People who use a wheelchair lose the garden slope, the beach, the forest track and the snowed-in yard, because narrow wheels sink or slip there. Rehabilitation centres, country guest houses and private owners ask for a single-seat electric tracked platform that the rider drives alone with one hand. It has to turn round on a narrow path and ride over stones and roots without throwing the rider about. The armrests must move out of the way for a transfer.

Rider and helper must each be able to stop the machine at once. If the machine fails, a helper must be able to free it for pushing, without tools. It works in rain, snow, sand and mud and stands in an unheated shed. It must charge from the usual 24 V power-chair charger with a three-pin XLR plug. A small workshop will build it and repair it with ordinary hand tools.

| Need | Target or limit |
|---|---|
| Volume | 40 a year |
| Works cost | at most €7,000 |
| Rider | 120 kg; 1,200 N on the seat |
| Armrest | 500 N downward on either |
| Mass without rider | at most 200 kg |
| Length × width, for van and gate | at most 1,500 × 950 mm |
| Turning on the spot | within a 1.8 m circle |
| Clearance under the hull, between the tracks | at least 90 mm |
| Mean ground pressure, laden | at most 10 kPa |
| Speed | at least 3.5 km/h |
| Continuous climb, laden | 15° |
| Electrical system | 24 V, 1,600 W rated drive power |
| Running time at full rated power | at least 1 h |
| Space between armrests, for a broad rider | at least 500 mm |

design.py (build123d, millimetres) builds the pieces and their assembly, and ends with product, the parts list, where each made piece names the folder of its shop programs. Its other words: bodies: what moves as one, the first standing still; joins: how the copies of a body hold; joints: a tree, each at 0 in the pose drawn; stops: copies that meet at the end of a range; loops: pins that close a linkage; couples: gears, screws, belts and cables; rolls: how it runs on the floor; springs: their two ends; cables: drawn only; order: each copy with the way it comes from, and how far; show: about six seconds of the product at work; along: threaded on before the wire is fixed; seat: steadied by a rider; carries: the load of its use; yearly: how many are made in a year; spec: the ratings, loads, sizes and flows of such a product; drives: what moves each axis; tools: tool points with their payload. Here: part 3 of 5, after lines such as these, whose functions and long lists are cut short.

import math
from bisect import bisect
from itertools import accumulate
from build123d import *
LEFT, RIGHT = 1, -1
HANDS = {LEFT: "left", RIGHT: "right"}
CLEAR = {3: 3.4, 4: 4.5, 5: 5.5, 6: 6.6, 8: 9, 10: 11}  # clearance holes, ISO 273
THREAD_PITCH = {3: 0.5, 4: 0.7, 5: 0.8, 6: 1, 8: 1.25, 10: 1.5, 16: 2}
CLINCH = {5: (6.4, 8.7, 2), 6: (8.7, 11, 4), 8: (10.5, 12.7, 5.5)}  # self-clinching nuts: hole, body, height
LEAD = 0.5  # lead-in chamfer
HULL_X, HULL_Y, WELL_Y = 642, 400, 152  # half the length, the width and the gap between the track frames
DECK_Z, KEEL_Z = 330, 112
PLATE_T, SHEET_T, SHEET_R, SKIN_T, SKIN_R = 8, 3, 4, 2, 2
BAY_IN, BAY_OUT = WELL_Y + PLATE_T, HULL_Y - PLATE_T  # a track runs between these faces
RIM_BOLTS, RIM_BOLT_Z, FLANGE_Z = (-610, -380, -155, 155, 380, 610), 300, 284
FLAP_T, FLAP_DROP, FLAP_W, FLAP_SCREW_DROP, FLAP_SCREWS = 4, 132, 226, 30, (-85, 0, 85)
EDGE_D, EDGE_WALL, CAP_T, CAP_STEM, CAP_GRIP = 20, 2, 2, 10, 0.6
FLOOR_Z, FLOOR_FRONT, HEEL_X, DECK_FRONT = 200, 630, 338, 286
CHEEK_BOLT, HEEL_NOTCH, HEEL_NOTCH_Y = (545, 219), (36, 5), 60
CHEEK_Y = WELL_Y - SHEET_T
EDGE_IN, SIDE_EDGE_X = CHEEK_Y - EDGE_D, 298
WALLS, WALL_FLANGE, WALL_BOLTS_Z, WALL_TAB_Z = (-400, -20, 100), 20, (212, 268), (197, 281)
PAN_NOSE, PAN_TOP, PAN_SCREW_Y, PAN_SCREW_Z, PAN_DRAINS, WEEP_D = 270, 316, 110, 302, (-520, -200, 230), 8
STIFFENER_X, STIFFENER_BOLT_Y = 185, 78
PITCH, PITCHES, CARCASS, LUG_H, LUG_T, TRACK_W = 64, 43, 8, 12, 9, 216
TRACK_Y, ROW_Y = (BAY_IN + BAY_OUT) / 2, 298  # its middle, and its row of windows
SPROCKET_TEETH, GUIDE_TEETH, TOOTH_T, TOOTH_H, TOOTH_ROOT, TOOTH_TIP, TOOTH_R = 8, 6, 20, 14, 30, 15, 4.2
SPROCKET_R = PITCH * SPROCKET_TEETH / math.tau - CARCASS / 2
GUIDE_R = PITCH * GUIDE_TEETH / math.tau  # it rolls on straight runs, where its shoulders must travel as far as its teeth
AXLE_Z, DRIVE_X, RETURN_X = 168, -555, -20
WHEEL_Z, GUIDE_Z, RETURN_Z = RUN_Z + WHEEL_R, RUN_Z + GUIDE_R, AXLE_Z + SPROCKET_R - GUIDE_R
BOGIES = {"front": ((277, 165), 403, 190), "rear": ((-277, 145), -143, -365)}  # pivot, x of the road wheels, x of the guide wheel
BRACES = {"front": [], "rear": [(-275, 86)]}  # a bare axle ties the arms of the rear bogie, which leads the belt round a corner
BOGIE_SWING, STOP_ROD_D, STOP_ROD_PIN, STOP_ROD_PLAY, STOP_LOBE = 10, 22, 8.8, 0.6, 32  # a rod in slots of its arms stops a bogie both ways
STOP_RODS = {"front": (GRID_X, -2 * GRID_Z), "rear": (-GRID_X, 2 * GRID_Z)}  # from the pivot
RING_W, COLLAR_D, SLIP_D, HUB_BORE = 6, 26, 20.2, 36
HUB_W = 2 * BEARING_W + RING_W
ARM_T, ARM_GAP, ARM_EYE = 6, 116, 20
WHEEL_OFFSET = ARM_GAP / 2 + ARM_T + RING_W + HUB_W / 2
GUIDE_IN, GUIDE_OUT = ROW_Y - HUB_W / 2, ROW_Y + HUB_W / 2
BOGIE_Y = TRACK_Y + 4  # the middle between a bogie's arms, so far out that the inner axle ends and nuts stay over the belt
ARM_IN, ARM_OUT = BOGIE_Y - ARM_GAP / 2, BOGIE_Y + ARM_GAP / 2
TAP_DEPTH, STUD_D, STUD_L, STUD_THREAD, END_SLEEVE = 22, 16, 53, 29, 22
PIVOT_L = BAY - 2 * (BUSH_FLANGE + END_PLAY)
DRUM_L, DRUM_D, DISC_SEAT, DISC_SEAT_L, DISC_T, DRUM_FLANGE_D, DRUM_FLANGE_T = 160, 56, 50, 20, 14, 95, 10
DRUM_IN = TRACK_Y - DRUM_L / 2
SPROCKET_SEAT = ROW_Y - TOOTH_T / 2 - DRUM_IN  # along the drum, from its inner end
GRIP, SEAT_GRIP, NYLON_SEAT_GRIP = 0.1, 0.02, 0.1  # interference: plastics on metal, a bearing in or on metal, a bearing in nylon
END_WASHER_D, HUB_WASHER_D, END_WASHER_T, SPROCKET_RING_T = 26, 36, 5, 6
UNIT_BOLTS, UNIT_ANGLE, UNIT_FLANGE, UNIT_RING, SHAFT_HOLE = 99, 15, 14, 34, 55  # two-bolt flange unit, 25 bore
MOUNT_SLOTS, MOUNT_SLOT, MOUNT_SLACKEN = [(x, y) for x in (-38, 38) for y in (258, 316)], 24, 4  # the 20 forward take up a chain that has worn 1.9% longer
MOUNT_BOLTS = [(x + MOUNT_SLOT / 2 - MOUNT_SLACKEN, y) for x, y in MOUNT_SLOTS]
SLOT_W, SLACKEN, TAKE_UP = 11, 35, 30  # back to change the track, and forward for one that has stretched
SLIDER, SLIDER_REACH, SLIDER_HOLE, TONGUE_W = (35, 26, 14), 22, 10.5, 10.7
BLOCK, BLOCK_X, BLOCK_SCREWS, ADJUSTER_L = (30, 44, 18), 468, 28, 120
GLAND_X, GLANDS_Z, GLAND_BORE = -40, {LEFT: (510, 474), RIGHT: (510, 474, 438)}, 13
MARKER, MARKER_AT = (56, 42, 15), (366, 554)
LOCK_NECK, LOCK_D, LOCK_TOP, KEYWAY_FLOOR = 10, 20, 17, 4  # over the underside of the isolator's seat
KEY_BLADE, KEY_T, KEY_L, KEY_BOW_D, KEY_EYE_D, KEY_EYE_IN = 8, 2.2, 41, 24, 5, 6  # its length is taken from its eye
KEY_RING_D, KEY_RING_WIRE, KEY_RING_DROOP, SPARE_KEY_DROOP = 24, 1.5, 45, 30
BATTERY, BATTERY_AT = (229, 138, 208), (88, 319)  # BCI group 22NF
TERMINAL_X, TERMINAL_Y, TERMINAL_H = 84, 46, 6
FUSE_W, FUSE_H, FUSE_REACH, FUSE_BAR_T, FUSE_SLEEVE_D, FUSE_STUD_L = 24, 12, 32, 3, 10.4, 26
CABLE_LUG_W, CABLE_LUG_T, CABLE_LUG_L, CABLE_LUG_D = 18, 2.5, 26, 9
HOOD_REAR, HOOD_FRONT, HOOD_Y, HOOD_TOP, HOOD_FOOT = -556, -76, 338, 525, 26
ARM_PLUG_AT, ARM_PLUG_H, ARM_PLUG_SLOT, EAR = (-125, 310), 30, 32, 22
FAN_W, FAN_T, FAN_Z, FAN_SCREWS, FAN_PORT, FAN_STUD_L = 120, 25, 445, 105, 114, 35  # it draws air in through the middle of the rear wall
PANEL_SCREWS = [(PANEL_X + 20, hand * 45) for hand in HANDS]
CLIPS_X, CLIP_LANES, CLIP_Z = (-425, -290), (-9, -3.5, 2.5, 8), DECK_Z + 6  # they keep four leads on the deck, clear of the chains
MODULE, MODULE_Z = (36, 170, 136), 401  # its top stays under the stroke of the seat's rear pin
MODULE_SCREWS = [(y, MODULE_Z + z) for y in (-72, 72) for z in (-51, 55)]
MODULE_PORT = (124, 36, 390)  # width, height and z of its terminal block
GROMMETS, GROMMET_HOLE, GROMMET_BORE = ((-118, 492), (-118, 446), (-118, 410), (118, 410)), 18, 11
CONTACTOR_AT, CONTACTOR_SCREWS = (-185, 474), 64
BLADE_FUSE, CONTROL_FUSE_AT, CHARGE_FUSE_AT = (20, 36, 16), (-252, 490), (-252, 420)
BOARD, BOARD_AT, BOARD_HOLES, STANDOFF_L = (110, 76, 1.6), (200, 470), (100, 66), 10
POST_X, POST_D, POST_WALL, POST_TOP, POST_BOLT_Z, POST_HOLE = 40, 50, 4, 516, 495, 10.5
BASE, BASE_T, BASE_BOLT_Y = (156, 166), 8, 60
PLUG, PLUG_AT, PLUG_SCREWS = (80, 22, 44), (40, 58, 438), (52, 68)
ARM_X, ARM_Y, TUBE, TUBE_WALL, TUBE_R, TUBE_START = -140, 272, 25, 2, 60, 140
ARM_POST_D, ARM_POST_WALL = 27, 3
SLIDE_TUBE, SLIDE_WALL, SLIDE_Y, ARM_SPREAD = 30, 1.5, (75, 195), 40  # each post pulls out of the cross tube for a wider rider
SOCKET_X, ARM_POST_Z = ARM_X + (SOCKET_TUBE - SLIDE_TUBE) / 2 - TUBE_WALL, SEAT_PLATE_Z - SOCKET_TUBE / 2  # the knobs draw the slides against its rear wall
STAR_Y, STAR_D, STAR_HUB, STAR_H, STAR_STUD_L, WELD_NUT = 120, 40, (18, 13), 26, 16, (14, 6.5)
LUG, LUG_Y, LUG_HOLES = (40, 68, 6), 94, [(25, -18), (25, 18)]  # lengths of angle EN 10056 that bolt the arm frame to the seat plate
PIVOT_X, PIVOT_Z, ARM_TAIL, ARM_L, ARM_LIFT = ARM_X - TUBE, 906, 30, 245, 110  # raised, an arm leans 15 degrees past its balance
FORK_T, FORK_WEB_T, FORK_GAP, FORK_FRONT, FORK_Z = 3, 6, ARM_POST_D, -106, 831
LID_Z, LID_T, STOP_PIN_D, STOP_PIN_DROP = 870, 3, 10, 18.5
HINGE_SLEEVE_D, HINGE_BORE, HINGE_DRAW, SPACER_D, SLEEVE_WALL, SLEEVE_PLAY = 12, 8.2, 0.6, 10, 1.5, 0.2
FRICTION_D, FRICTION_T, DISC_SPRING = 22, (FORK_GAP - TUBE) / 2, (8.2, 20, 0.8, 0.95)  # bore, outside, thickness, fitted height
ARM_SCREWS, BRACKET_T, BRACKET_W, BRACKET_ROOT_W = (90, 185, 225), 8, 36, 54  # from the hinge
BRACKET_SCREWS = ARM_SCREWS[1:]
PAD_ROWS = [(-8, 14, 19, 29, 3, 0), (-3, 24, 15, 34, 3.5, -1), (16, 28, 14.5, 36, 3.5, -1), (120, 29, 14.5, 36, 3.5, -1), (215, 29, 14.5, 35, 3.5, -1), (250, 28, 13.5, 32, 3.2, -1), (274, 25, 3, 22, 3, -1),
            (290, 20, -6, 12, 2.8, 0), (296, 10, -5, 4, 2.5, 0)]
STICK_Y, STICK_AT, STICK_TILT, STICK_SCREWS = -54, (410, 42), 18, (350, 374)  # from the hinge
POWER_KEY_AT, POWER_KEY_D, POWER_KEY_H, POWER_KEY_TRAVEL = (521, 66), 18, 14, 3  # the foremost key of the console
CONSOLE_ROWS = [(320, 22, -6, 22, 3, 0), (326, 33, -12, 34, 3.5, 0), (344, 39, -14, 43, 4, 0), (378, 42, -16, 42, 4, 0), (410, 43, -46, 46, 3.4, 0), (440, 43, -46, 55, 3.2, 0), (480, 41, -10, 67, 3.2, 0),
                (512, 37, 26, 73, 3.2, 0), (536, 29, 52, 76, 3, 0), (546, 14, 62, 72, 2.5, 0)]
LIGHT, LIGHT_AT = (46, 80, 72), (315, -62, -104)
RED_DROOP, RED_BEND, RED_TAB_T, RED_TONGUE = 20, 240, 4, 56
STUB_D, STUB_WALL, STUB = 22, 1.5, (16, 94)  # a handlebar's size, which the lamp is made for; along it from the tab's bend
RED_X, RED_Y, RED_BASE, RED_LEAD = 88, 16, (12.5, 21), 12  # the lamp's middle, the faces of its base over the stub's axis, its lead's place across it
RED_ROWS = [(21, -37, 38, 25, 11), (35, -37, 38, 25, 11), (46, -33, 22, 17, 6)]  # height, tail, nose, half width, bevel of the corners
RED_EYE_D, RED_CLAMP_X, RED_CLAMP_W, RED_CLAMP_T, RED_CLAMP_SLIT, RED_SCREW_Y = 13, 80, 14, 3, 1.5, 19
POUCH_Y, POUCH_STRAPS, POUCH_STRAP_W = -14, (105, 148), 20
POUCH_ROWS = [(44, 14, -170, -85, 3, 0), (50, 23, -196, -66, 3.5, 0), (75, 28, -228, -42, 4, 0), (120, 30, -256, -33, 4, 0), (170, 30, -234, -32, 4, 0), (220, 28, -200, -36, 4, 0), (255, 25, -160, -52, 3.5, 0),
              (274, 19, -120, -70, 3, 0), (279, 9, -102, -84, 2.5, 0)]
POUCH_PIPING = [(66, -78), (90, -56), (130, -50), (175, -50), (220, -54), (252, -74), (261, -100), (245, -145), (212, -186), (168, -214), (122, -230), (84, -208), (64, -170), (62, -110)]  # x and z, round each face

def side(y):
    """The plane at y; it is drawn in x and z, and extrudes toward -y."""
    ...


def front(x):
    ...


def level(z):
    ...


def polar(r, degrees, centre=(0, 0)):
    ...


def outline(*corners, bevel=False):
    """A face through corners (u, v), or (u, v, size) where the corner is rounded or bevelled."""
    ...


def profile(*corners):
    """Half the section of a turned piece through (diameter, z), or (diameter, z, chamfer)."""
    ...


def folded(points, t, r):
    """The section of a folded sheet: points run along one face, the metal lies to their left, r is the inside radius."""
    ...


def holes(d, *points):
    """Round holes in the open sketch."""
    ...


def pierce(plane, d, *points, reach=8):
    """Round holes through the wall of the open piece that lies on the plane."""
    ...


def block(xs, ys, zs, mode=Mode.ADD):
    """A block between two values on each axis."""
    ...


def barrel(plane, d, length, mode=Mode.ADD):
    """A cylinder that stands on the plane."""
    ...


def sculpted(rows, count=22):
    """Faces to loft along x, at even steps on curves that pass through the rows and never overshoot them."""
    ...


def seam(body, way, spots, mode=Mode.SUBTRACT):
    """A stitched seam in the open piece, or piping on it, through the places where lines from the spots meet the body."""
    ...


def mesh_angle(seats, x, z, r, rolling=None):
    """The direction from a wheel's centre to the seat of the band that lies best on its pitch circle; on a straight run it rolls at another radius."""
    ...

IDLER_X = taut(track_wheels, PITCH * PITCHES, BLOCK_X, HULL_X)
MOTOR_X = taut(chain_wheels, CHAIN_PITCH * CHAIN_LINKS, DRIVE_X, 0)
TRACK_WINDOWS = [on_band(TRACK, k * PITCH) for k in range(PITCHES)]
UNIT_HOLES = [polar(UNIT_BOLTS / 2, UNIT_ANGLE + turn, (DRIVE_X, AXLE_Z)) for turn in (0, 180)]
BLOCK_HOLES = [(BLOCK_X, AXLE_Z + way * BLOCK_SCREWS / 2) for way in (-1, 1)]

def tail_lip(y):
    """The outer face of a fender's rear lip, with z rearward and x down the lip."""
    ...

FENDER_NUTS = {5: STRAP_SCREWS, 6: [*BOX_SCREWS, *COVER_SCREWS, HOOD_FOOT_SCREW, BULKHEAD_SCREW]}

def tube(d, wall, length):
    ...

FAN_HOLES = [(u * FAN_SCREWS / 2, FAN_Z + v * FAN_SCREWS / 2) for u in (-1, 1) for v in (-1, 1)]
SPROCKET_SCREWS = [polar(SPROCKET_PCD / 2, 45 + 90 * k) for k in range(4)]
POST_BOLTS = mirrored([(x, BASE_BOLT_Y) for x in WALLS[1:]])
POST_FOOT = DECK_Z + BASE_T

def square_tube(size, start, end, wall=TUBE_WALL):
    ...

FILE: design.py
def make_arm_slide():  # it keeps a post upright in the cross tube
    with BuildPart() as slide:
        add(square_tube(SLIDE_TUBE, *SLIDE_Y, SLIDE_WALL))
        pierce(side(SLIDE_TUBE / 2), CLEAR[8], (STAR_Y, 0))
    return slide.part


def make_weld_nut():
    flats, height = WELD_NUT
    with BuildPart() as nut:
        block((-flats / 2, flats / 2), (-flats / 2, flats / 2), (0, height))
        Hole(8 / 2)
    return nut.part


def make_star_knob():
    hub_d, hub_h = STAR_HUB
    with BuildPart() as knob:
        with BuildSketch(level(hub_h)):
            Circle(STAR_D / 2)
            with PolarLocations(STAR_D / 2 + 2.5, 7):
                Circle(6, mode=Mode.SUBTRACT)
        extrude(amount=STAR_H - hub_h)
        fillet(knob.edges().filter_by(Axis.Z), 2)
        with BuildSketch(Plane.XZ):
            add(profile((0, -STAR_STUD_L), (8, -STAR_STUD_L, LEAD), (8, 0), (hub_d, 0), (hub_d, hub_h), (0, hub_h)))
        revolve(axis=Axis.Z)
    return knob.part


def make_arm_lug():
    """Equal angle, about its heel; the plain leg spans the cross tube's front wall."""
    leg, width, t = LUG
    with BuildPart() as lug:
        with BuildSketch(side(0)):
            add(outline((0, 0), (leg, 0), (leg, t), (t, t), (t, leg), (0, leg)))  # without the rolled radii at root and toes
        extrude(amount=width / 2, both=True)
        pierce(level(0), CLEAR[8], *LUG_HOLES)
    return lug.part


POST_REACH, POST_RISE = ARM_Y - TUBE_START, LID_Z - ARM_POST_Z
STOP_PIN_X = ((TUBE + STOP_PIN_D) / 2 - STOP_PIN_DROP * math.cos(math.radians(ARM_LIFT))) / math.sin(math.radians(ARM_LIFT))


def make_arm_post():
    with BuildPart() as post:
        with BuildLine():
            FilletPolyline((0, 0, 0), (POST_REACH, 0, 0), (POST_REACH, 0, POST_RISE), radius=TUBE_R)
        with BuildSketch(front(0)):
            Circle(ARM_POST_D / 2)
            holes(ARM_POST_D - 2 * ARM_POST_WALL, (0, 0))
        sweep()
    return post.part


def make_post_lid():
    with BuildPart() as lid:
        with BuildSketch():
            Circle((ARM_POST_D - ARM_POST_WALL) / 2)
            holes(3, (0, 0))  # vent for welding
        extrude(amount=LID_T)
    return lid.part


def make_stop_pin():  # the tail of the raised arm bears on it
    with BuildPart() as pin:
        Cylinder(STOP_PIN_D / 2, FORK_GAP + 2 * FORK_T)
    return pin.part


def make_hinge_sleeve():  # the arm turns on it; it is short of the cheeks, so that they press on the friction washers
    return make_washer(HINGE_BORE, HINGE_SLEEVE_D, FORK_GAP - HINGE_DRAW)


def make_friction_washer():
    return make_washer(HINGE_SLEEVE_D + SLEEVE_PLAY, FRICTION_D, FRICTION_T)


def make_disc_spring():
    bore, outside, t, height = DISC_SPRING
    with BuildPart() as spring:
        with BuildSketch(Plane.XZ):
            add(profile((bore, height - t), (outside, 0), (outside, t), (bore, height)))
        revolve(axis=Axis.Z)
    return spring.part


def make_arm_spacer():  # a pad's screw clamps through it
    return tube(SPACER_D, SLEEVE_WALL, TUBE - TUBE_WALL)


def make_fork_cheek():
    web, foot, eye = FORK_FRONT - PIVOT_X, FORK_Z - PIVOT_Z, 11.5
    with BuildPart() as cheek:
        with BuildSketch(side(0)):
            add(outline((TUBE / 2, foot, 3), (web, foot, 3), (web, -TUBE / 2 + 3, 6), (18, eye, 10), (-eye, eye, eye), (-eye, -8, 10)))
            holes(8.3, (0, 0))
            holes(STOP_PIN_D + SLEEVE_PLAY, (STOP_PIN_X, -STOP_PIN_DROP))
        extrude(amount=FORK_T / 2, both=True)
    return cheek.part


def make_fork_web():
    """The arm lies on its top edge."""
    with BuildPart() as web:
        with BuildSketch():
            Rectangle(PIVOT_Z - FORK_Z - TUBE / 2, FORK_GAP, align=(Align.MIN, Align.CENTER))
        extrude(amount=FORK_WEB_T)
    return web.part


def make_arm():
    with BuildPart() as arm:
        add(square_tube(TUBE, -ARM_TAIL, ARM_L))
        pierce(side(0), HINGE_SLEEVE_D + SLEEVE_PLAY, (0, 0), reach=TUBE)
        pierce(level(-TUBE / 2), SPACER_D + SLEEVE_PLAY, *[(x, 0) for x in ARM_SCREWS])
        pierce(level(0), CLEAR[6], *[(x, 0) for x in ARM_SCREWS], reach=TUBE)
    return arm.part


def make_square_cap():
    stem = TUBE - 2 * TUBE_WALL + CAP_GRIP
    with BuildPart() as cap:
        with BuildSketch():
            RectangleRounded(TUBE, TUBE, 1.5 * TUBE_WALL)
        extrude(amount=CAP_T)
        with BuildSketch():
            RectangleRounded(stem, stem, TUBE_WALL)
        extrude(amount=-CAP_STEM)
    return cap.part


def make_arm_pad():
    with BuildPart() as pad:
        loft(sculpted(PAD_ROWS))
        for x in ARM_SCREWS:
            barrel(Plane((x, 0, TUBE / 2)), 16, 10)
            barrel(Plane((x, 0, TUBE / 2)), 6, 16, Mode.SUBTRACT)
    return pad.part


def make_console_bracket():
    start, end, half, root = BRACKET_SCREWS[0] - 14, STICK_SCREWS[1] + 12, BRACKET_W / 2, BRACKET_ROOT_W / 2
    with BuildPart() as bracket:
        with BuildSketch(level(-TUBE / 2)):
            add(outline((start, root, 6), (start, -root, 6), (ARM_L, -root, 20), (ARM_L + 55, STICK_Y - half, 20), (end, STICK_Y - half, 6), (end, STICK_Y + half, 6), (ARM_L + 85, STICK_Y + half, 20), (ARM_L + 17, root, 20)))
            holes(CLEAR[6], *[(x, 0) for x in BRACKET_SCREWS])
            holes(CLEAR[5], *[(x, STICK_Y) for x in STICK_SCREWS])
        extrude(amount=-BRACKET_T)
    return bracket.part


RED_TONGUE_TOP = Plane((RED_BEND, 0, -TUBE / 2)).rotated((0, RED_DROOP, 0))
RED_SEAT = RED_TONGUE_TOP.offset(STUB_D / 2)  # its x is the stub's axis


def make_lamp_bracket():
    tip = RED_TONGUE_TOP.from_local_coords((RED_TONGUE, 0, 0))
    with BuildPart() as bracket:
        with BuildSketch(side(0)):
            add(folded([(tip.X, tip.Z), (RED_BEND, -TUBE / 2), (BRACKET_SCREWS[0] - 14, -TUBE / 2)], RED_TAB_T, 1.5 * RED_TAB_T))
        extrude(amount=STUB_D / 2, both=True)
        pierce(level(-TUBE / 2), CLEAR[6], *[(x, 0) for x in BRACKET_SCREWS])
    return bracket.part


def make_lamp_stub():
    return tube(STUB_D, STUB_WALL, STUB[1] - STUB[0])


def make_stub_plug():
    stem = STUB_D - 2 * STUB_WALL + GRIP
    with BuildPart() as plug:
        with BuildSketch(Plane.XZ):
            add(profile((0, -CAP_STEM), (stem, -CAP_STEM, 1), (stem, 0), (STUB_D, 0), (STUB_D, 3, 1.5), (8, 3), (8, 1), (0, 1)))
        revolve(axis=Axis.Z)
    return plug.part


def make_console():
    x, z = STICK_AT
    with BuildPart() as console:
        loft(sculpted(CONSOLE_ROWS))
        block((280, STICK_SCREWS[1] + 13), (-50, 50), (-60, -TUBE / 2), Mode.SUBTRACT)
        barrel(Plane((x, 0, z - 12)), 58, 22)
        with Locations((x, 0, z)):
            Sphere(20.2, mode=Mode.SUBTRACT)
        with BuildSketch(Plane((486, 0, 65)).rotated((0, -11, 0))):  # horn, speed and light keys
            with GridLocations(24, 26, 2, 2):
                Circle(7)
        extrude(amount=5)
        barrel(Plane((POWER_KEY_AT[0], 0, POWER_KEY_AT[1] - POWER_KEY_TRAVEL)), POWER_KEY_D + 0.2, 2 * POWER_KEY_H, Mode.SUBTRACT)
        for screw in STICK_SCREWS:
            barrel(Plane((screw, 0, -TUBE / 2)), 5, 14, Mode.SUBTRACT)
    return console.part


def make_power_key():
    """The rider's stop: pressed, it latches and opens a contact that is wired straight into the contactor's circuit."""
    with BuildPart() as key:
        barrel(level(0), POWER_KEY_D, POWER_KEY_H)
        fillet(key.edges().group_by(Axis.Z)[-1], 3)
    return key.part


def make_stick():
    with BuildPart() as stick:
        Sphere(20)
        with BuildSketch(Plane.XZ):
            add(outline((0, 15), (11, 15), (6, 28), (5, 38), (9.5, 42, 4), (9.5, 68, 8), (0, 68)))
        revolve(axis=Axis.Z)
    return stick.part


def make_work_light():
    (depth, width, height), (x, y, z), under = LIGHT, LIGHT_AT, -TUBE / 2 - BRACKET_T
    with BuildPart() as light:
        with BuildSketch(front(x - depth / 2)):
            with Locations((y, z)):
                RectangleRounded(width, height, 8)
        extrude(amount=depth)
        with Locations(*[(x - depth / 2, y + 10 * k, z) for k in range(-3, 4)]):  # cooling fins
            Box(28, 5, height + 2, mode=Mode.SUBTRACT)
        with BuildSketch(front(x + depth / 2)):
            with Locations((y, z)):
                RectangleRounded(width - 12, height - 12, 4)
        extrude(amount=-4, mode=Mode.SUBTRACT)
        block((x - 4, x + 16), (STICK_Y - 9, STICK_Y + 9), (z + height / 2 - 2, under))
        barrel(side(STICK_Y + 20).shift_origin((x + 6, STICK_Y + 20, z + height / 2 + 16)), 22, 40)
        block((x - 4, STICK_SCREWS[1] + 9), (STICK_Y - 9, STICK_Y + 9), (under - SHEET_T, under))
        pierce(level(under), CLEAR[5], *[(screw, STICK_Y) for screw in STICK_SCREWS])
    return light.part


def make_light_lens():
    _, width, height = LIGHT
    with BuildPart() as lens:
        with BuildSketch(front(-4)):
            RectangleRounded(width - 12, height - 12, 4)
        extrude(amount=3)
        with BuildSketch(front(-1)):
            with GridLocations(21, 26, 3, 2):
                Circle(9)
        extrude(amount=1.5, taper=45)
    return lens.part


def red_outline(z, tail, nose, half, bevel):
    return Pos(RED_X, RED_Y, z) * outline((tail, -half, bevel / 2), (nose, -half, bevel), (nose, half, bevel), (tail, half, bevel / 2), bevel=True)


def make_red_lamp():
    """A faceted lens with a flat top, and a round eye in its nose."""
    (low, _, nose, *_), (high, *_) = RED_ROWS[:2]
    with BuildPart() as lamp:
        loft([red_outline(*row) for row in RED_ROWS], ruled=True)
        with BuildSketch(Plane((RED_X + nose, RED_Y, (low + high) / 2), z_dir=(1, 0, 0))):
            Circle(RED_EYE_D / 2)
        extrude(amount=2, taper=45)
    return lamp.part


def make_red_lamp_foot():
    """The lamp's base, and a slit collar that a screw draws shut on the stub."""
    (under, top), (_, tail, nose, half, bevel), lug = RED_BASE, RED_ROWS[0], RED_SCREW_Y + 6
    with BuildPart() as foot:
        loft([red_outline(under, tail, nose - 4, half - 3, bevel), red_outline(top, tail, nose, half, bevel)], ruled=True)
        with BuildSketch(front(RED_CLAMP_X)):
            Circle(STUB_D / 2 + RED_CLAMP_T)
            add(outline((0, -6), (lug, -6, 2), (lug, under + 1), (0, under + 1)))
            holes(STUB_D, (0, 0))
            Rectangle(2 * lug, RED_CLAMP_SLIT, align=(Align.MIN, Align.CENTER), mode=Mode.SUBTRACT)
        extrude(amount=RED_CLAMP_W / 2, both=True)
        barrel(Plane((RED_CLAMP_X, RED_SCREW_Y, -6)), CLEAR[5], 6, Mode.SUBTRACT)
        barrel(Plane((RED_CLAMP_X, RED_SCREW_Y, 0)), 5, 14, Mode.SUBTRACT)
    return foot.part

def make_pouch():
    with BuildPart() as pouch:
        bag = loft([Pos(0, POUCH_Y, 0) * face for face in sculpted(POUCH_ROWS)])
        for hand in HANDS:
            seam(bag, (0, -hand, 0), [(x, hand * 100, z) for x, z in POUCH_PIPING], Mode.ADD)
        for x in POUCH_STRAPS:
            block((x, x + POUCH_STRAP_W), (-9, 6), (-55, -TUBE / 2 - 1.5))
        inside = [(x + (2 if k < 2 else -2 if x > POUCH_ROWS[-3][0] else 0), half - 2, low + 3, high - 3, *rest) for k, (x, half, low, high, *rest) in enumerate(POUCH_ROWS)]
        loft([Pos(0, POUCH_Y, 0) * face for face in sculpted(inside)], mode=Mode.SUBTRACT)
    return pouch.part


def make_pouch_strap():
    with BuildPart() as strap:
        with BuildSketch(front(0)):
            RectangleRounded(TUBE + 3, TUBE + 3, 1.5 * TUBE_WALL + 1.5)
            RectangleRounded(TUBE, TUBE, 1.5 * TUBE_WALL, mode=Mode.SUBTRACT)
        extrude(amount=POUCH_STRAP_W)
    return strap.part


# ---------------------------------------------------------------- electrics

def make_battery():
    length, width, height = BATTERY
    with BuildPart() as battery:
        with BuildSketch():
            RectangleRounded(length, width, 8)
        extrude(amount=height)
        chamfer(battery.edges().filter_by(Plane.XY), 2.5)
        for x in (-TERMINAL_X, TERMINAL_X):
            barrel(Plane((x, TERMINAL_Y, height)), 20, TERMINAL_H)
            barrel(Plane((x, TERMINAL_Y, height + TERMINAL_H - 16)), 8, 16, Mode.SUBTRACT)
    return battery.part


def make_fuse():
    """It conducts from its lower face to its upper."""
    with BuildPart() as fuse:
        with BuildSketch():
            RectangleRounded(FUSE_W, FUSE_W, 3)
            holes(FUSE_SLEEVE_D + 0.2, (0, 0))
        extrude(amount=FUSE_H)
    return fuse.part


def make_fuse_bar():
    """It leads from the battery's terminal to the fuse's lower face; its origin lies under the fuse."""
    with BuildPart() as bar:
        with BuildSketch():
            with Locations((FUSE_REACH / 2, 0)):
                RectangleRounded(FUSE_REACH + FUSE_W, FUSE_W, 4)
            holes(FUSE_SLEEVE_D, (0, 0))
            holes(8.4, (FUSE_REACH, 0))
        extrude(amount=FUSE_BAR_T)
    return bar.part


def make_fuse_stud():
    with BuildPart() as stud:
        with BuildSketch(Plane.XZ):
            add(profile((0, -4.5), (15, -4.5), (15, -2), (8, -2), (8, FUSE_STUD_L, LEAD), (0, FUSE_STUD_L)))
        revolve(axis=Axis.Z)
    return stud.part


def make_stud_insulator():
    """Moulded round the stud's head and up its shank, so that the stud touches neither the bar nor the fuse: the fuse is the only way for the current."""
    with BuildPart() as insulator:
        with BuildSketch():
            RectangleRounded(FUSE_W, FUSE_W, 4)
        extrude(amount=-TERMINAL_H)
        barrel(level(0), FUSE_SLEEVE_D, FUSE_BAR_T + FUSE_H - 1)
        add(make_fuse_stud(), mode=Mode.SUBTRACT)
    return insulator.part


def make_cable_lug():
    """Its barrel points along x."""
    start = FUSE_W / 2
    with BuildPart() as lug:
        with BuildSketch():
            add(outline((-CABLE_LUG_W / 2, -CABLE_LUG_W / 2, 8), (6, -CABLE_LUG_W / 2), (start + 2, -3), (start + 2, 3), (6, CABLE_LUG_W / 2), (-CABLE_LUG_W / 2, CABLE_LUG_W / 2, 8)))
            holes(8.4, (0, 0))
        extrude(amount=CABLE_LUG_T)
        barrel(front(start).shift_origin((start, 0, CABLE_LUG_D / 2 + 0.2)), CABLE_LUG_D, CABLE_LUG_L - start)
    return lug.part


def hexagon_cap(depth):
    """It grips and covers a live M8 head or nut."""
    with BuildPart() as cap:
        barrel(level(0), 20, depth + 1.5)
        with BuildSketch():
            RegularPolygon(HEXAGON[8][0] / 2 - 0.2, 6, major_radius=False)
        extrude(amount=depth, mode=Mode.SUBTRACT)
    return cap.part


def make_terminal_cap():
    return hexagon_cap(HEXAGON[8][1])


def make_stud_cap():
    return hexagon_cap(FUSE_STUD_L - FUSE_BAR_T - FUSE_H - CABLE_LUG_T)


def make_blade_fuse():
    """A holder with its blade fuse; its tab lies toward -y."""
    width, length, height = BLADE_FUSE
    with BuildPart() as holder:
        with BuildSketch():
            with Locations((0, -8)):
                RectangleRounded(width - 4, length + 16, 4)
            holes(CLEAR[5], (0, -length / 2 - 8))
        extrude(amount=3)
        with BuildSketch():
            RectangleRounded(width, length, 3)
        extrude(amount=height)
    return holder.part


def make_cable_clip():
    with BuildPart() as clip:
        with BuildSketch():
            RectangleRounded(28, 28, 3)
        extrude(amount=2)
        with BuildSketch(front(0)):
            with Locations((0, CLIP_Z - DECK_Z)):
                RectangleRounded(27, 11, 4)
                RectangleRounded(24, 7, 3, mode=Mode.SUBTRACT)
        extrude(amount=4, both=True)
    return clip.part


def make_fan():
    """z = 0 is its inlet face."""
    with BuildPart() as fan:
        with BuildSketch():
            RectangleRounded(FAN_W, FAN_W, 6)
            holes(FAN_W - 4, (0, 0))
            holes(CLEAR[4], *[(y, z - FAN_Z) for y, z in FAN_HOLES])
        extrude(amount=FAN_T)
        barrel(level(2), 48, FAN_T - 2)
        with Locations(level(FAN_T - 1.5)), PolarLocations(41, 4, 45):  # struts
            Box(40, 5, 3)
        with Locations(level(11)), PolarLocations(38, 7):  # blades
            Box(36, 22, 1.5, rotation=(35, 0, 0))
    return fan.part


def make_arm_plug():
    """A panel socket with its cable plug screwed on; z = 0 is the panel's upper face."""
    with BuildPart() as plug:
        with BuildSketch(Plane.XZ):
            add(profile((0, -12), (20, -12, LEAD), (20, 0), (26, 0), (26, 16, 1), (20, 16), (18, ARM_PLUG_H, 1), (0, ARM_PLUG_H)))
        revolve(axis=Axis.Z)
    return plug.part


def make_key_switch():
    """Its neck passes up through its seat on the box's cover, whose underside is z = 0."""
    with BuildPart() as switch:
        with BuildSketch(Plane.XZ):
            add(profile((0, -28), (40, -28, 2), (40, 0), (22, 0), (22, LOCK_NECK, 1), (12.2, LOCK_NECK), (12.2, 2), (16.2, 2), (16.2, -1), (0, -1)))
        revolve(axis=Axis.Z)
        with Locations(front(0).shift_origin((0, 0, -16))):  # terminal studs under their insulating covers
            Cylinder(7, 60)
    return switch.part


def make_lock_barrel():
    """A collar keeps it in the switch"""
    with BuildPart() as lock:
        with BuildSketch(Plane.XZ):
            add(profile((0, -0.9), (16, -0.9), (16, 1.9), (12, 1.9), (12, LOCK_NECK), (LOCK_D, LOCK_NECK), (LOCK_D, LOCK_TOP, 2), (0, LOCK_TOP)))
        revolve(axis=Axis.Z)
        block((-KEY_BLADE / 2, KEY_BLADE / 2), (-KEY_T / 2, KEY_T / 2), (KEYWAY_FLOOR, LOCK_TOP), Mode.SUBTRACT)
    return lock.part


def make_key():
    """It hangs down from its eye."""
    half, shoulder = KEY_BLADE / 2, LOCK_TOP - KEYWAY_FLOOR + 4 - KEY_L
    with BuildPart() as key:
        with BuildSketch(side(0)):
            with Locations((0, KEY_EYE_IN - KEY_BOW_D / 2)):
                Circle(KEY_BOW_D / 2)
            add(outline((-half - 2, -KEY_EYE_IN), (-half - 2, shoulder), (-half, shoulder), (-half, -KEY_L, 3), (half, -KEY_L, 3), (half, shoulder), (half + 2, shoulder), (half + 2, -KEY_EYE_IN), bevel=True))
            with Locations(*[(half + 0.6, 6 + 4 * k - KEY_L) for k in range(3)]):  # bitting
                RegularPolygon(2.4, 4, mode=Mode.SUBTRACT)
            holes(KEY_EYE_D, (0, 0))
        extrude(amount=KEY_T / 2, both=True)
    return key.part


def make_key_ring():
    with BuildPart() as hoop:
        Torus(KEY_RING_D / 2, KEY_RING_WIRE / 2)
    return hoop.part


def make_stop_switch():
    """Its neck passes out through the wall, whose inner face is z = 0."""
    with BuildPart() as switch:
        with BuildSketch(Plane.XZ):
            add(profile((0, -8), (30, -8), (30, 0), (22, 0), (22, 14, 1), (14.2, 14), (14.2, 0), (0, 0)))
        revolve(axis=Axis.Z)
        block((-15, 15), (-18, 18), (-42, -8))
    return switch.part


def make_stop_button():
    with BuildPart() as button:
        with BuildSketch(Plane.XZ):
            add(outline((0, 4), (7, 4), (7, 20), (20, 20, 2), (20, 32, 8), (0, 32)))
        revolve(axis=Axis.Z)
    return button.part


def make_charging_socket():
    with BuildPart() as socket:
        with BuildSketch(Plane.XZ):
            add(profile((0, -26), (28, -26, 2), (28, 0), (22, 0), (22, 11, LEAD), (19.2, 11), (19.2, 8), (0, 8)))
        revolve(axis=Axis.Z)
        pierce(level(8), 2.5, *[polar(4, a) for a in (0, 90, 180)], reach=12)  # three-pin XLR
    return socket.part


def make_marker():
    width, height, depth = MARKER
    with BuildPart() as marker:
        with BuildSketch():
            RectangleRounded(width, height, 7)
        extrude(amount=depth - 6)
        barrel(level(-10), 10, 10)
        barrel(level(-10), 6.5, 12, Mode.SUBTRACT)
    return marker.part


def make_marker_lens():
    width, height, depth = MARKER
    with BuildPart() as lens:
        with BuildSketch(level(depth - 6)):
            RectangleRounded(width - 5, height - 5, 5)
        extrude(amount=6)
        fillet(lens.edges().group_by(Axis.Z)[-1], 4)
    return lens.part


def make_gland():
    with BuildPart() as gland:
        with BuildSketch(Plane.XZ):
            add(profile((GLAND_BORE, -9), (20, -9, LEAD), (20, 9), (24, 9), (24, 28, 4), (GLAND_BORE, 28)))
        revolve(axis=Axis.Z)
        with BuildSketch(level(0), level(10)):
            RegularPolygon(12.5, 6, major_radius=False)
            holes(GLAND_BORE, (0, 0))
        extrude(amount=6)
    return gland.part


def make_grommet():
    with BuildPart() as grommet:
        with BuildSketch(Plane.XZ):
            add(profile((GROMMET_BORE, -2), (GROMMET_HOLE + 3, -2, 1), (GROMMET_HOLE + 3, 0), (GROMMET_HOLE, 0), (GROMMET_HOLE, SKIN_T), (GROMMET_HOLE + 5, SKIN_T), (GROMMET_HOLE + 5, SKIN_T + 2, 1), (GROMMET_BORE, SKIN_T + 2)))
        revolve(axis=Axis.Z)
    return grommet.part


def make_battery_plug():
    length, width, height = PLUG
    with BuildPart() as plug:
        with BuildSketch(front(-length / 2)):
            RectangleRounded(width, height, 4)
        extrude(amount=length)
        block((-10, 2), (-width, width), (height / 2 - 2, height), Mode.SUBTRACT)
        block((-10, 2), (-width, width), (2 - height / 2, -height), Mode.SUBTRACT)
        for x in (-length / 2, length / 2):
            pierce(front(x), 10, (0, 11), (0, -11), reach=6)
        pierce(side(0), CLEAR[4], *[(x - PLUG_AT[0], 0) for x in PLUG_SCREWS], reach=width)
    return plug.part


MODULE_TERMINALS = dict(zip(("right motor", "minus", "plus", "bus", "left motor"), (-48, -24, 0, 24, 48)))
TERMINAL_FACE = HOOD_FRONT - 22


def make_power_module():
    depth, width, height = MODULE
    port_w, port_h, port_z = MODULE_PORT
    with BuildPart() as module:
        with BuildSketch(front(0)):
            RectangleRounded(width, height, 8)
        extrude(amount=depth)
        with Locations(*[(depth, 14 * k, 0) for k in range(-5, 6)]):
            Box(10, 6, height, mode=Mode.SUBTRACT)
        with BuildSketch(front(0)):
            with Locations((0, port_z - MODULE_Z)):
                RectangleRounded(port_w, port_h, 3)
        extrude(amount=-12)
        for y in MODULE_TERMINALS.values():  # keyed plugs
            block((TERMINAL_FACE - HOOD_FRONT, 0), (y - 10, y + 10), (port_z - MODULE_Z - 14, port_z - MODULE_Z + 14))
        for y, z in MODULE_SCREWS:
            barrel(front(0).shift_origin((0, y, z - MODULE_Z)), 5, 14, Mode.SUBTRACT)
    return module.part


def make_contactor():
    """Its foot lies on z = 0, its studs point along z."""
    with BuildPart() as contactor:
        with BuildSketch():
            RectangleRounded(CONTACTOR_SCREWS + 14, 30, 4)
            holes(CLEAR[5], (-CONTACTOR_SCREWS / 2, 0), (CONTACTOR_SCREWS / 2, 0))
        extrude(amount=3)
        with BuildSketch():
            RectangleRounded(48, 64, 6)
        extrude(amount=38)
        for y in (-16, 16):
            barrel(Plane((0, y, 38)), 8, 12)
    return contactor.part


def make_interface_board():
    with BuildPart() as board:
        with BuildSketch():
            RectangleRounded(BOARD[0], BOARD[1], 3)
            with GridLocations(*BOARD_HOLES, 2, 2):
                Circle(1.6, mode=Mode.SUBTRACT)
        extrude(amount=BOARD[2])
    return board.part


# ---------------------------------------------------------------- standard parts

HEXAGON = {4: (7, 2.8, 3.2), 5: (8, 3.5, 4.7), 6: (10, 4, 5.2), 8: (13, 5.3, 6.8), 10: (16, 6.4, 8.4), 16: (24, 10, 14.8)}  # across flats, head, nut
CAP_HEAD = {3: (5.5, 2.5), 4: (7, 3), 5: (8.5, 4), 6: (10, 5), 8: (13, 6)}  # diameter, key
WASHER = {8: (8.4, 16, 1.6), 10: (10.5, 20, 2), 16: (17, 30, 3)}
THICK_WASHER = {8: (8.4, 21, 4), 10: (10.5, 25, 4)}  # DIN 7349


def hexagon(flats, height):
    """A chamfered hexagon, to be added to the open piece."""
    with BuildPart() as piece:
        with BuildSketch():
            RegularPolygon(flats / 2, 6, major_radius=False)
        extrude(amount=height)
        with BuildSketch(Plane.XZ):
            add(profile((0, 0), (1.2 * flats, 0), (1.2 * flats, height - 0.07 * flats), (0.96 * flats, height), (0, height)))
        revolve(axis=Axis.Z, mode=Mode.INTERSECT)
    return piece.part


def make_bolt(size, length):
    with BuildPart() as bolt:
        with BuildSketch(Plane.XZ):
            add(profile((0, -length), (size, -length, 0.6), (size, 0), (0, 0)))
        revolve(axis=Axis.Z)
        add(hexagon(*HEXAGON[size][:2]))
    return bolt.part


def make_cap_screw(size, length):
    head, key = CAP_HEAD[size]
    with BuildPart() as screw:
        with BuildSketch(Plane.XZ):
            add(profile((0, -length), (size, -length, 0.1 * size), (size, 0), (head, 0), (head, size, 0.08 * size), (0, size)))
        revolve(axis=Axis.Z)
        with BuildSketch(level(size)):
            RegularPolygon(key / 2, 6, major_radius=False)
        extrude(amount=-0.55 * size, mode=Mode.SUBTRACT)
    return screw.part


def make_nut(size, flats, height, collar=0):
    with BuildPart() as nut:
        add(hexagon(flats, height))
        if collar:
            barrel(level(height), 0.9 * flats, collar)
        Hole(size / 2)
    return nut.part


def make_lock_nut(size):
    return make_nut(size, HEXAGON[size][0], HEXAGON[size][2], 1.8 if size == 4 else 0.3 * size)


def make_clinch_nut(size):
    shank, body, height = CLINCH[size]
    with BuildPart() as nut:
        with BuildSketch(Plane.XZ):
            add(profile((size, -0.9), (shank, -0.9), (shank, 0), (body, 0), (body, height), (size, height)))
        revolve(axis=Axis.Z)
    return nut.part


def make_washer(bore, outside, t):
    return tube(outside, (outside - bore) / 2, t)


def make_stud(size, length):
    with BuildPart() as stud:
        with BuildSketch(Plane.XZ):
            add(profile((0, 0), (size, 0), (size, length, LEAD), (0, length)))
        revolve(axis=Axis.Z)
    return stud.part


# ---------------------------------------------------------------- where each copy goes, and in which order

UP, DOWN, AHEAD, ASTERN = Vector(0, 0, 1), Vector(0, 0, -1), Vector(1, 0, 0), Vector(-1, 0, 0)
HOME = Location()
PLACES, BODIES, JOINS, JOINTS, LOOPS, COUPLES, STOPS, SPRINGS, DRIVES, ORDER = {}, {"hull": []}, [], [], [], [], [], [], [], []
# Every screw without a nylon-insert nut goes in with medium thread locker. M8 whose head or nut bears on aluminium are tightened to 15 N m, M10 to 30.


def at(x, y, z, axis=UP, toward=None):
    """A place with the piece's z along axis and its x toward a direction, or at so many degrees above the hull's x."""
    if isinstance(toward, (int, float)):
        toward = (polar(1, toward)[0], 0, polar(1, toward)[1])
    return Location(Plane((x, y, z), x_dir=toward or (UP if abs(Vector(axis).X) > 0.9 else AHEAD), z_dir=axis))


def axis_of(place):
    return Plane(place).z_dir


def put(piece, place, body="hull"):
    PLACES.setdefault(piece, []).append(place)
    name = f"{piece}-{len(PLACES[piece])}"
    BODIES.setdefault(body, []).append(name)
    return name


def step(steps, names, way=None, travel=60, then=()):
    """One step of the order: the copies come from way, or by way of further moves."""
    names = [names] if isinstance(names, str) else list(names)
    if way is None:
        steps.append({"put": names})
    elif then:
        steps.append({"put": names, "path": [list(Vector(way) * travel), *map(list, then)]})
    else:
        steps.append({"put": names, "from": list(way), "travel": travel})


def fit(steps, piece, place, way=None, travel=60, body="hull", join=None, then=()):
    """Places one copy and lists its step; join is (the other copy, how)."""
    name = put(piece, place, body)
    step(steps, name, way, travel, then)
    if join:
        JOINS.append([name, *join])
    return name


def fasten(steps, piece, places, body="hull", join=None, then=(), travel=None):
    """Screws, nuts or washers that all come in along their own axis."""
    names = [put(piece, place, body) for place in places]
    length = piece.rpartition("x")[2]
    step(steps, names, axis_of(places[0]), travel or (int(length) if length.isdigit() else 15) + 5, then)
    if join:
        JOINS.extend([name, *join] for name in names)
    return names


def clinch(steps, size, sheet, places):
    return fasten(steps, f"Clinch nut M{size}", places, join=(sheet, "press"))


def group(steps, name, inner, way, travel=60, then=()):
    steps.append({"group": name, "steps": inner})
    step(steps, "@" + name, way, travel, then)


def hinge(name, on, x, y, z, **more):
    JOINTS.append({"name": name, "type": "hinge", "on": on, "moves": name, "at": [x, y, z], "axis": [0, 1, 0], **more})


def bearing(steps, x, y, z, way, hub, turns, stands):
    """A 6004 whose outer face is at y, pressed into its hub from way."""
    place = at(x, y, z, -way)
    outer, inner = put("Bearing outer ring", place, turns), put("Bearing inner ring", place, stands)
    step(steps, [outer, inner], way, 60)
    JOINS.append([outer, hub, "press"])


def wheel_bearings(steps, x, y, z, out, hub, turns, stands):
    bearing(steps, x, y - out.Y * HUB_W / 2, z, -out, hub, turns, stands)
    fit(steps, "Distance ring", at(x, y - out.Y * RING_W / 2, z, out), out, 40, stands)
    bearing(steps, x, y + out.Y * HUB_W / 2, z, out, hub, turns, stands)


def end_bolt(steps, washer, place, body, turning=None):
    """A thick washer and a bolt that clamp the stack on a shaft; in a turning shaft the bolt is bonded by strong thread locker."""
    name = fasten(steps, washer, [place], body)[0]
    fasten(steps, "Bolt M8x20", [place * Pos(0, 0, END_WASHER_T)], body, turning and (turning, "glue"))
    return name


def rod_bolts(places, then=()):
    """The thick washers and bolts that draw piloted rods against a plate."""
    fasten(ORDER, "Thick washer M8", places, then=then)
    fasten(ORDER, "Bolt M8x25", [place * Pos(0, 0, THICK_WASHER[8][2]) for place in places], then=then)


def cap_ends(steps, piece, tube_copy, places, body="hull"):
    for place in places:
        fasten(steps, piece, [place], body, (tube_copy, "press"), travel=CAP_STEM + 1)


FOLLOWERS = {LEFT: {}, RIGHT: {}}  # the wheels that each track turns, by their joints
OUT = {hand: Vector(0, hand, 0) for hand in HANDS}
BELOW = [(0, 0, -260)]


def clear_of_walls(x):
    """The moves that lead out of the open hull from x."""
    return [(45, 0, 0), *BELOW] if any(abs(x - wall) < 1.5 * WALL_FLANGE for wall in WALLS) else BELOW


def fit_hull():
    fit(ORDER, "Inner plate", Pos(0, WELL_Y + PLATE_T / 2, 0))
    for k, x in enumerate(WALLS):
        steps = []
        wall = fit(steps, "Cross wall", Pos(x, 0, 0))
        for hand in HANDS:
            clinch(steps, 8, wall, [at(x, hand * CHEEK_Y, z, -OUT[hand]) for z in WALL_BOLTS_Z])
        clinch(steps, 6, wall, [at(x, hand * PAN_SCREW_Y, KEEL_Z + SHEET_T) for hand in HANDS])
        group(ORDER, f"cross wall {k + 1}", steps, OUT[RIGHT])
        fasten(ORDER, "Bolt M8x20", [at(x, BAY_IN, z, OUT[LEFT]) for z in WALL_BOLTS_Z])
    fit(ORDER, "Inner plate", Pos(0, -WELL_Y - PLATE_T / 2, 0), OUT[RIGHT])
    fasten(ORDER, "Bolt M8x20", [at(x, -BAY_IN, z, OUT[RIGHT]) for x in WALLS for z in WALL_BOLTS_Z])
    steps = []
    deck = fit(steps, "Deck", HOME)
    clinch(steps, 6, deck, [at(x, y, DECK_Z - SHEET_T, DOWN) for x, y in PANEL_SCREWS])
    clinch(steps, 6, deck, [at(SHEET_T - HULL_X, hand * PAN_SCREW_Y, PAN_SCREW_Z, AHEAD) for hand in HANDS])
    fasten(steps, "Cable clip", [Pos(x, 0, DECK_Z) for x in CLIPS_X], join=(deck, "glue"))
    fit(steps, "Deck stiffener", Pos(STIFFENER_X, 0, DECK_Z - SHEET_T), DOWN)
    fasten(steps, "Bolt M8x20", [at(STIFFENER_X, hand * STIFFENER_BOLT_Y, DECK_Z) for hand in HANDS])
    fasten(steps, "Lock nut M8", [at(STIFFENER_X, hand * STIFFENER_BOLT_Y, DECK_Z - 2 * SHEET_T, DOWN) for hand in HANDS])
    group(ORDER, "deck", steps, UP)
    steps = []
    well = fit(steps, "Footwell", HOME)
    toe_x, toe_z = FLOOR_FRONT + EDGE_D / 2, FLOOR_Z - SHEET_T / 2
    toe = fit(steps, "Toe tube", at(toe_x, -CHEEK_Y, toe_z, OUT[LEFT]), AHEAD, join=(well, "weld"))  # TIG stitches, as on all edge tubes
    starts = [at(SIDE_EDGE_X, hand * (CHEEK_Y - EDGE_D / 2), DECK_Z - EDGE_D / 2 + 2, AHEAD) for hand in HANDS]
    for start, edge in zip(starts, [fit(steps, "Cheek tube", start, UP, join=(well, "weld")) for start in starts]):
        cap_ends(steps, "Round cap", edge, [start * Rot(180, 0, 0)])
    cap_ends(steps, "Round cap", toe, [at(toe_x, hand * CHEEK_Y, toe_z, OUT[hand]) for hand in HANDS])
    group(ORDER, "footwell", steps, AHEAD, 400)
    for hand, out in OUT.items():
        fasten(ORDER, "Bolt M8x25", [at(CHEEK_BOLT[0], hand * CHEEK_Y, CHEEK_BOLT[1], -out)])
        fasten(ORDER, "Lock nut M8", [at(CHEEK_BOLT[0], hand * BAY_IN, CHEEK_BOLT[1], out)])
    for hand, word in HANDS.items():
        steps, out, lip = [], OUT[hand], tail_lip(hand * TRACK_Y)
        fender = fit(steps, f"{word.title()} fender", HOME)
        nose_x, nose_z = HULL_X + EDGE_D / 2, DECK_Z - EDGE_D / 2
        nose = fit(steps, "Nose tube", at(nose_x, hand * EDGE_IN, nose_z, out), AHEAD, join=(fender, "weld"))
        cap_ends(steps, "Round cap", nose, [at(nose_x, hand * EDGE_IN, nose_z, -out), at(nose_x, hand * HULL_Y, nose_z, out)])
        inner, under = [], DECK_Z - SHEET_T
        bearer = fit(inner, "Motor bearer", at(MOTOR_X + MOUNT_SLOT / 2 - MOUNT_SLACKEN, hand * TRACK_Y, under, UP, AHEAD * hand), join=(fender, "weld"))
        clinch(inner, 8, bearer, [at(MOTOR_X + x, hand * y, under - SHEET_T, DOWN) for x, y in MOUNT_BOLTS])
        group(steps, f"{word} motor bearer", inner, DOWN)
        for y, way in ((BAY_IN + SHEET_T, out), (BAY_OUT - SHEET_T, -out)):
            clinch(steps, 8, fender, [at(x, hand * y, RIM_BOLT_Z, way) for x in RIM_BOLTS])
        for size, points in FENDER_NUTS.items():
            clinch(steps, size, fender, [at(x, hand * y, DECK_Z - SHEET_T, DOWN) for x, y in points])
        clinch(steps, 6, fender, [lip.location * at(FLAP_SCREW_DROP, y, -SHEET_T, DOWN) for y in FLAP_SCREWS])
        group(ORDER, f"{word} fender", steps, UP, 80)
        fasten(ORDER, "Bolt M8x20", [at(x, hand * CHEEK_Y, RIM_BOLT_Z, -out) for x in RIM_BOLTS if x > HEEL_X])
        for x in (x for x in RIM_BOLTS if x < HEEL_X):
            fasten(ORDER, "Bolt M8x20", [at(x, hand * CHEEK_Y, RIM_BOLT_Z, -out)], then=clear_of_walls(x))
    fasten(ORDER, "Bolt M10x20", [at(WALLS[0], hand * BASE_BOLT_Y, DECK_Z) for hand in HANDS])
    fasten(ORDER, "Lock nut M10", [at(WALLS[0], hand * BASE_BOLT_Y, DECK_Z - 2 * SHEET_T, DOWN) for hand in HANDS], then=clear_of_walls(WALLS[0]), travel=20)
    steps = []
    base = fit(steps, "Post base", Pos(POST_X, 0, DECK_Z))
    post = fit(steps, "Post", Pos(POST_X, 0, POST_FOOT), UP, join=(base, "weld"))  # MIG fillets
    fit(steps, "Plug bracket", Pos(0, 0, PLUG_AT[2]), OUT[LEFT], join=(post, "weld"))
    group(ORDER, "post", steps, UP)
    places = [at(x, y, DECK_Z - 2 * SHEET_T, DOWN) for x, y in POST_BOLTS]
    fasten(ORDER, "Thick washer M10", places, then=clear_of_walls(WALLS[1]))  # they spread the post's pull over the walls' flanges
    fasten(ORDER, "Bolt M10x35", [place * Pos(0, 0, THICK_WASHER[10][2]) for place in places], then=clear_of_walls(WALLS[1]))
    fasten(ORDER, "Lock nut M10", [at(x, y, POST_FOOT) for x, y in POST_BOLTS], travel=30)


def fit_flange_unit(steps, hand, y, way):
    """A flange unit on the plate's face at y; way points from that face into the track."""
    body = f"{HANDS[hand]} track"
    housing = put("Flange unit", at(DRIVE_X, hand * y, AXLE_Z, way, UNIT_ANGLE))
    insert = put("Flange unit insert", at(DRIVE_X, hand * y + way.Y * (DRUM_IN - BAY_IN - UNIT_RING), AXLE_Z, way), body)
    step(steps, [housing, insert], way)
    fasten(steps, "Bolt M10x35", [at(x, hand * y - way.Y * PLATE_T, z, -way) for x, z in UNIT_HOLES])
    fasten(steps, "Lock nut M10", [at(x, hand * y + way.Y * UNIT_FLANGE, z, way) for x, z in UNIT_HOLES], travel=25)


def fit_drum_wheels(steps, hand, x, angle, body, inner, outer):
    """The sprocket and both discs of a drum; inner and outer carry the discs. Gives a disc, which the belt lies on."""
    out, seat = OUT[hand], at(x, hand * (DRUM_IN + SPROCKET_SEAT), AXLE_Z, OUT[hand], angle)
    fit(steps, "Sprocket", seat, out, 120, body)
    fit(steps, "Sprocket ring", seat * Pos(0, 0, TOOTH_T), out, 100, body)
    fasten(steps, "Bolt M8x35", [seat * Pos(*p, TOOTH_T + SPROCKET_RING_T) for p in SPROCKET_SCREWS], body)
    for way, drum in ((out, outer), (-out, inner)):
        shoulder = at(x, hand * TRACK_Y + way.Y * (DRUM_L / 2 - DISC_SEAT_L), AXLE_Z, way, angle + 15)
        disc = fit(steps, "Disc", shoulder, way, 100, body, (drum, "press"))
        fit(steps, "Circlip", shoulder * Pos(0, 0, DISC_T), way, 90, body)
    return disc


def fit_bogie(hand, which):
    (x, z), wheel_x, guide_x = BOGIES[which]
    body, out, arm, steps = f"{HANDS[hand]} {which} bogie", OUT[hand], f"{which.title()} bogie arm", []
    hinge(body, "hull", x, hand * TRACK_Y, z, range=[-BOGIE_SWING, BOGIE_SWING], holds_by="load")  # uneven ground rocks it
    pivot = fit(steps, "Pivot tube", at(x, hand * TRACK_Y, z, out), body=body)
    fit(steps, arm, Pos(x, hand * (ARM_IN - ARM_T / 2), z), -out, 70, body, (pivot, "press"))
    fit(steps, "Wheel axle", at(wheel_x, hand * BOGIE_Y, WHEEL_Z, out), out, 60, body)
    axles = [(guide_x, GUIDE_Z), *BRACES[which]]
    for u, v in axles:
        fit(steps, "Guide axle", at(u, hand * ARM_IN, v, out), out, STUD_L + 5, body)
    fit_guide_wheel(steps, hand, f"{HANDS[hand]} {which} guide wheel", body, guide_x, GUIDE_Z, "Guide roller" if which == "front" else "Guide wheel")
    fit(steps, "Guide sleeve", at(guide_x, hand * GUIDE_OUT, GUIDE_Z, out), out, 90, body)
    outer_arm = fit(steps, arm, Pos(x, hand * (ARM_OUT + ARM_T / 2), z), out, 70, body, (pivot, "press"))
    for word, way in (("inner", -out), ("outer", out)):
        for piece, rise in (("End sleeve", 0), ("Washer M16", END_SLEEVE), ("Lock nut M16", END_SLEEVE + WASHER[16][2])):
            fasten(steps, piece, [at(u, hand * BOGIE_Y + way.Y * (ARM_GAP / 2 + ARM_T + rise), v, way) for u, v in axles], body, travel=STUD_L)
        fit(steps, "Pivot bush", at(x, hand * TRACK_Y + way.Y * PIVOT_L / 2, z, way), way, 30, body, (pivot, "press"))
        name, y, inner = f"{HANDS[hand]} {which} {word} wheel", hand * BOGIE_Y + way.Y * WHEEL_OFFSET, []
        hinge(name, body, wheel_x, y, WHEEL_Z)
        fit(steps, "Distance ring", at(wheel_x, hand * BOGIE_Y + way.Y * (ARM_GAP / 2 + ARM_T), WHEEL_Z, way), way, 50, body)
        rim, tyre = (put(piece, at(wheel_x, y, WHEEL_Z, way), name) for piece in ("Wheel rim", "Tyre"))
        step(inner, [rim, tyre])
        wheel_bearings(inner, wheel_x, y, WHEEL_Z, way, rim, name, body)
        group(steps, name, inner, way, 50)
        end_bolt(steps, "End washer", at(wheel_x, y + way.Y * HUB_W / 2, WHEEL_Z, way), body)
        FOLLOWERS[hand][name] = tyre
    fit(ORDER, "Pivot rod", at(x, hand * BAY_IN, z, out), out, 250)
    rod_bolts([at(x, hand * WELL_Y, z, -out)])
    group(ORDER, body, steps, out, 250)
    rod = fit(ORDER, "Stop rod", at(x + STOP_RODS[which][0], hand * BAY_IN, z + STOP_RODS[which][1], out), out, 250)
    STOPS.extend({"joint": body, "at": way * BOGIE_SWING, "between": [outer_arm, rod]} for way in (-1, 1))


def fit_guide_wheel(steps, hand, name, on, x, z, piece="Guide wheel"):
    inner, y = [], hand * ROW_Y
    hinge(name, on, x, y, z)
    wheel = fit(inner, piece, at(x, y, z, OUT[hand], mesh_angle(TRACK_WINDOWS, x, z, GUIDE_R + CARCASS / 2, GUIDE_R)), body=name)
    wheel_bearings(inner, x, y, z, OUT[hand], wheel, name, on)
    group(steps, name, inner, OUT[hand], 120)
    FOLLOWERS[hand][name] = wheel


def fit_idler(hand):
    word, out, steps = HANDS[hand], OUT[hand], []
    name, carrier = f"{word} idler", f"{word} tensioner"
    hinge(name, carrier, IDLER_X, hand * TRACK_Y, AXLE_Z)
    angle = mesh_angle(TRACK_WINDOWS, IDLER_X, AXLE_Z, SPROCKET_R + CARCASS / 2)
    drum = fit(steps, "Idler drum", at(IDLER_X, hand * DRUM_IN, AXLE_Z, out, angle), body=name)
    FOLLOWERS[hand][name] = fit_drum_wheels(steps, hand, IDLER_X, angle, name, drum, drum)
    bearing(steps, IDLER_X, hand * DRUM_IN, AXLE_Z, -out, drum, name, carrier)
    fit(steps, "Idler axle", at(IDLER_X, hand * TRACK_Y, AXLE_Z, out), out, 210, carrier)
    bearing(steps, IDLER_X, hand * (DRUM_IN + DRUM_L), AXLE_Z, out, drum, name, carrier)
    for way in (out, -out):
        fit(steps, "Idler sleeve", at(IDLER_X, hand * TRACK_Y + way.Y * DRUM_L / 2, AXLE_Z, way), way, 45, carrier)
    group(ORDER, name, steps, out, 250)


def fit_tensioner(hand, word, y, way):
    """Slider, block and adjusting screw on the plate's face at y."""
    carrier, screw, lock, axis_y = f"{HANDS[hand]} tensioner", f"{HANDS[hand]} {word} adjuster", f"{HANDS[hand]} {word} lock nut", hand * y + way.Y * BLOCK[2] / 2
    link, eye = f"{HANDS[hand]} {word} slider", [IDLER_X, hand * y, AXLE_Z]
    slider = fit(ORDER, "Slider", at(*eye, way), way, 30, link)
    # Its tongue guides the slider in the plate's slot, and the bolt through its eye takes the axle along.
    JOINTS.append({"name": link, "type": "slide", "on": "hull", "moves": link, "at": eye, "axis": [1, 0, 0], "range": [-SLACKEN, TAKE_UP]})
    LOOPS.append({"between": [link, carrier], "at": eye, "axis": [0, 1, 0]})
    fasten(ORDER, "Washer M10", [at(IDLER_X, hand * y + way.Y * SLIDER[2], AXLE_Z, way)], carrier)
    fasten(ORDER, "Bolt M10x40", [at(IDLER_X, hand * y + way.Y * (SLIDER[2] + WASHER[10][2]), AXLE_Z, way)], carrier)
    steps = []
    piece = fit(steps, "Adjuster block", at(BLOCK_X, hand * y, AXLE_Z, way))
    inner = []
    fit(inner, f"Bolt M8x{ADJUSTER_L}", at(IDLER_X - SLIDER_REACH - ADJUSTER_L, axis_y, AXLE_Z, ASTERN), body=screw)
    nut = fit(inner, "Nut M8", at(BLOCK_X - BLOCK[0] / 2, axis_y, AXLE_Z, ASTERN), AHEAD, 80, lock)
    group(steps, screw, inner, ASTERN, 80)
    group(ORDER, screw + " block", steps, way, 30)
    fasten(ORDER, "Cap screw M6x25", [at(x, hand * y + way.Y * BLOCK[2], z, way) for x, z in BLOCK_HOLES])
    backed_off, driven_in = (360 * travel / THREAD_PITCH[8] for travel in (-SLACKEN, TAKE_UP))
    along = {"type": "screw", "at": [BLOCK_X, axis_y, AXLE_Z], "axis": [1, 0, 0], "pitch": THREAD_PITCH[8], "holds_by": [nut, piece]}
    JOINTS.append({"name": screw, "on": "hull", "moves": screw, "range": [backed_off, driven_in], "after": {lock: -driven_in, carrier: TAKE_UP}, **along})
    JOINTS.append({"name": lock, "on": screw, "moves": lock, "range": [-driven_in, 0], **along})
    return slider, {screw: backed_off}
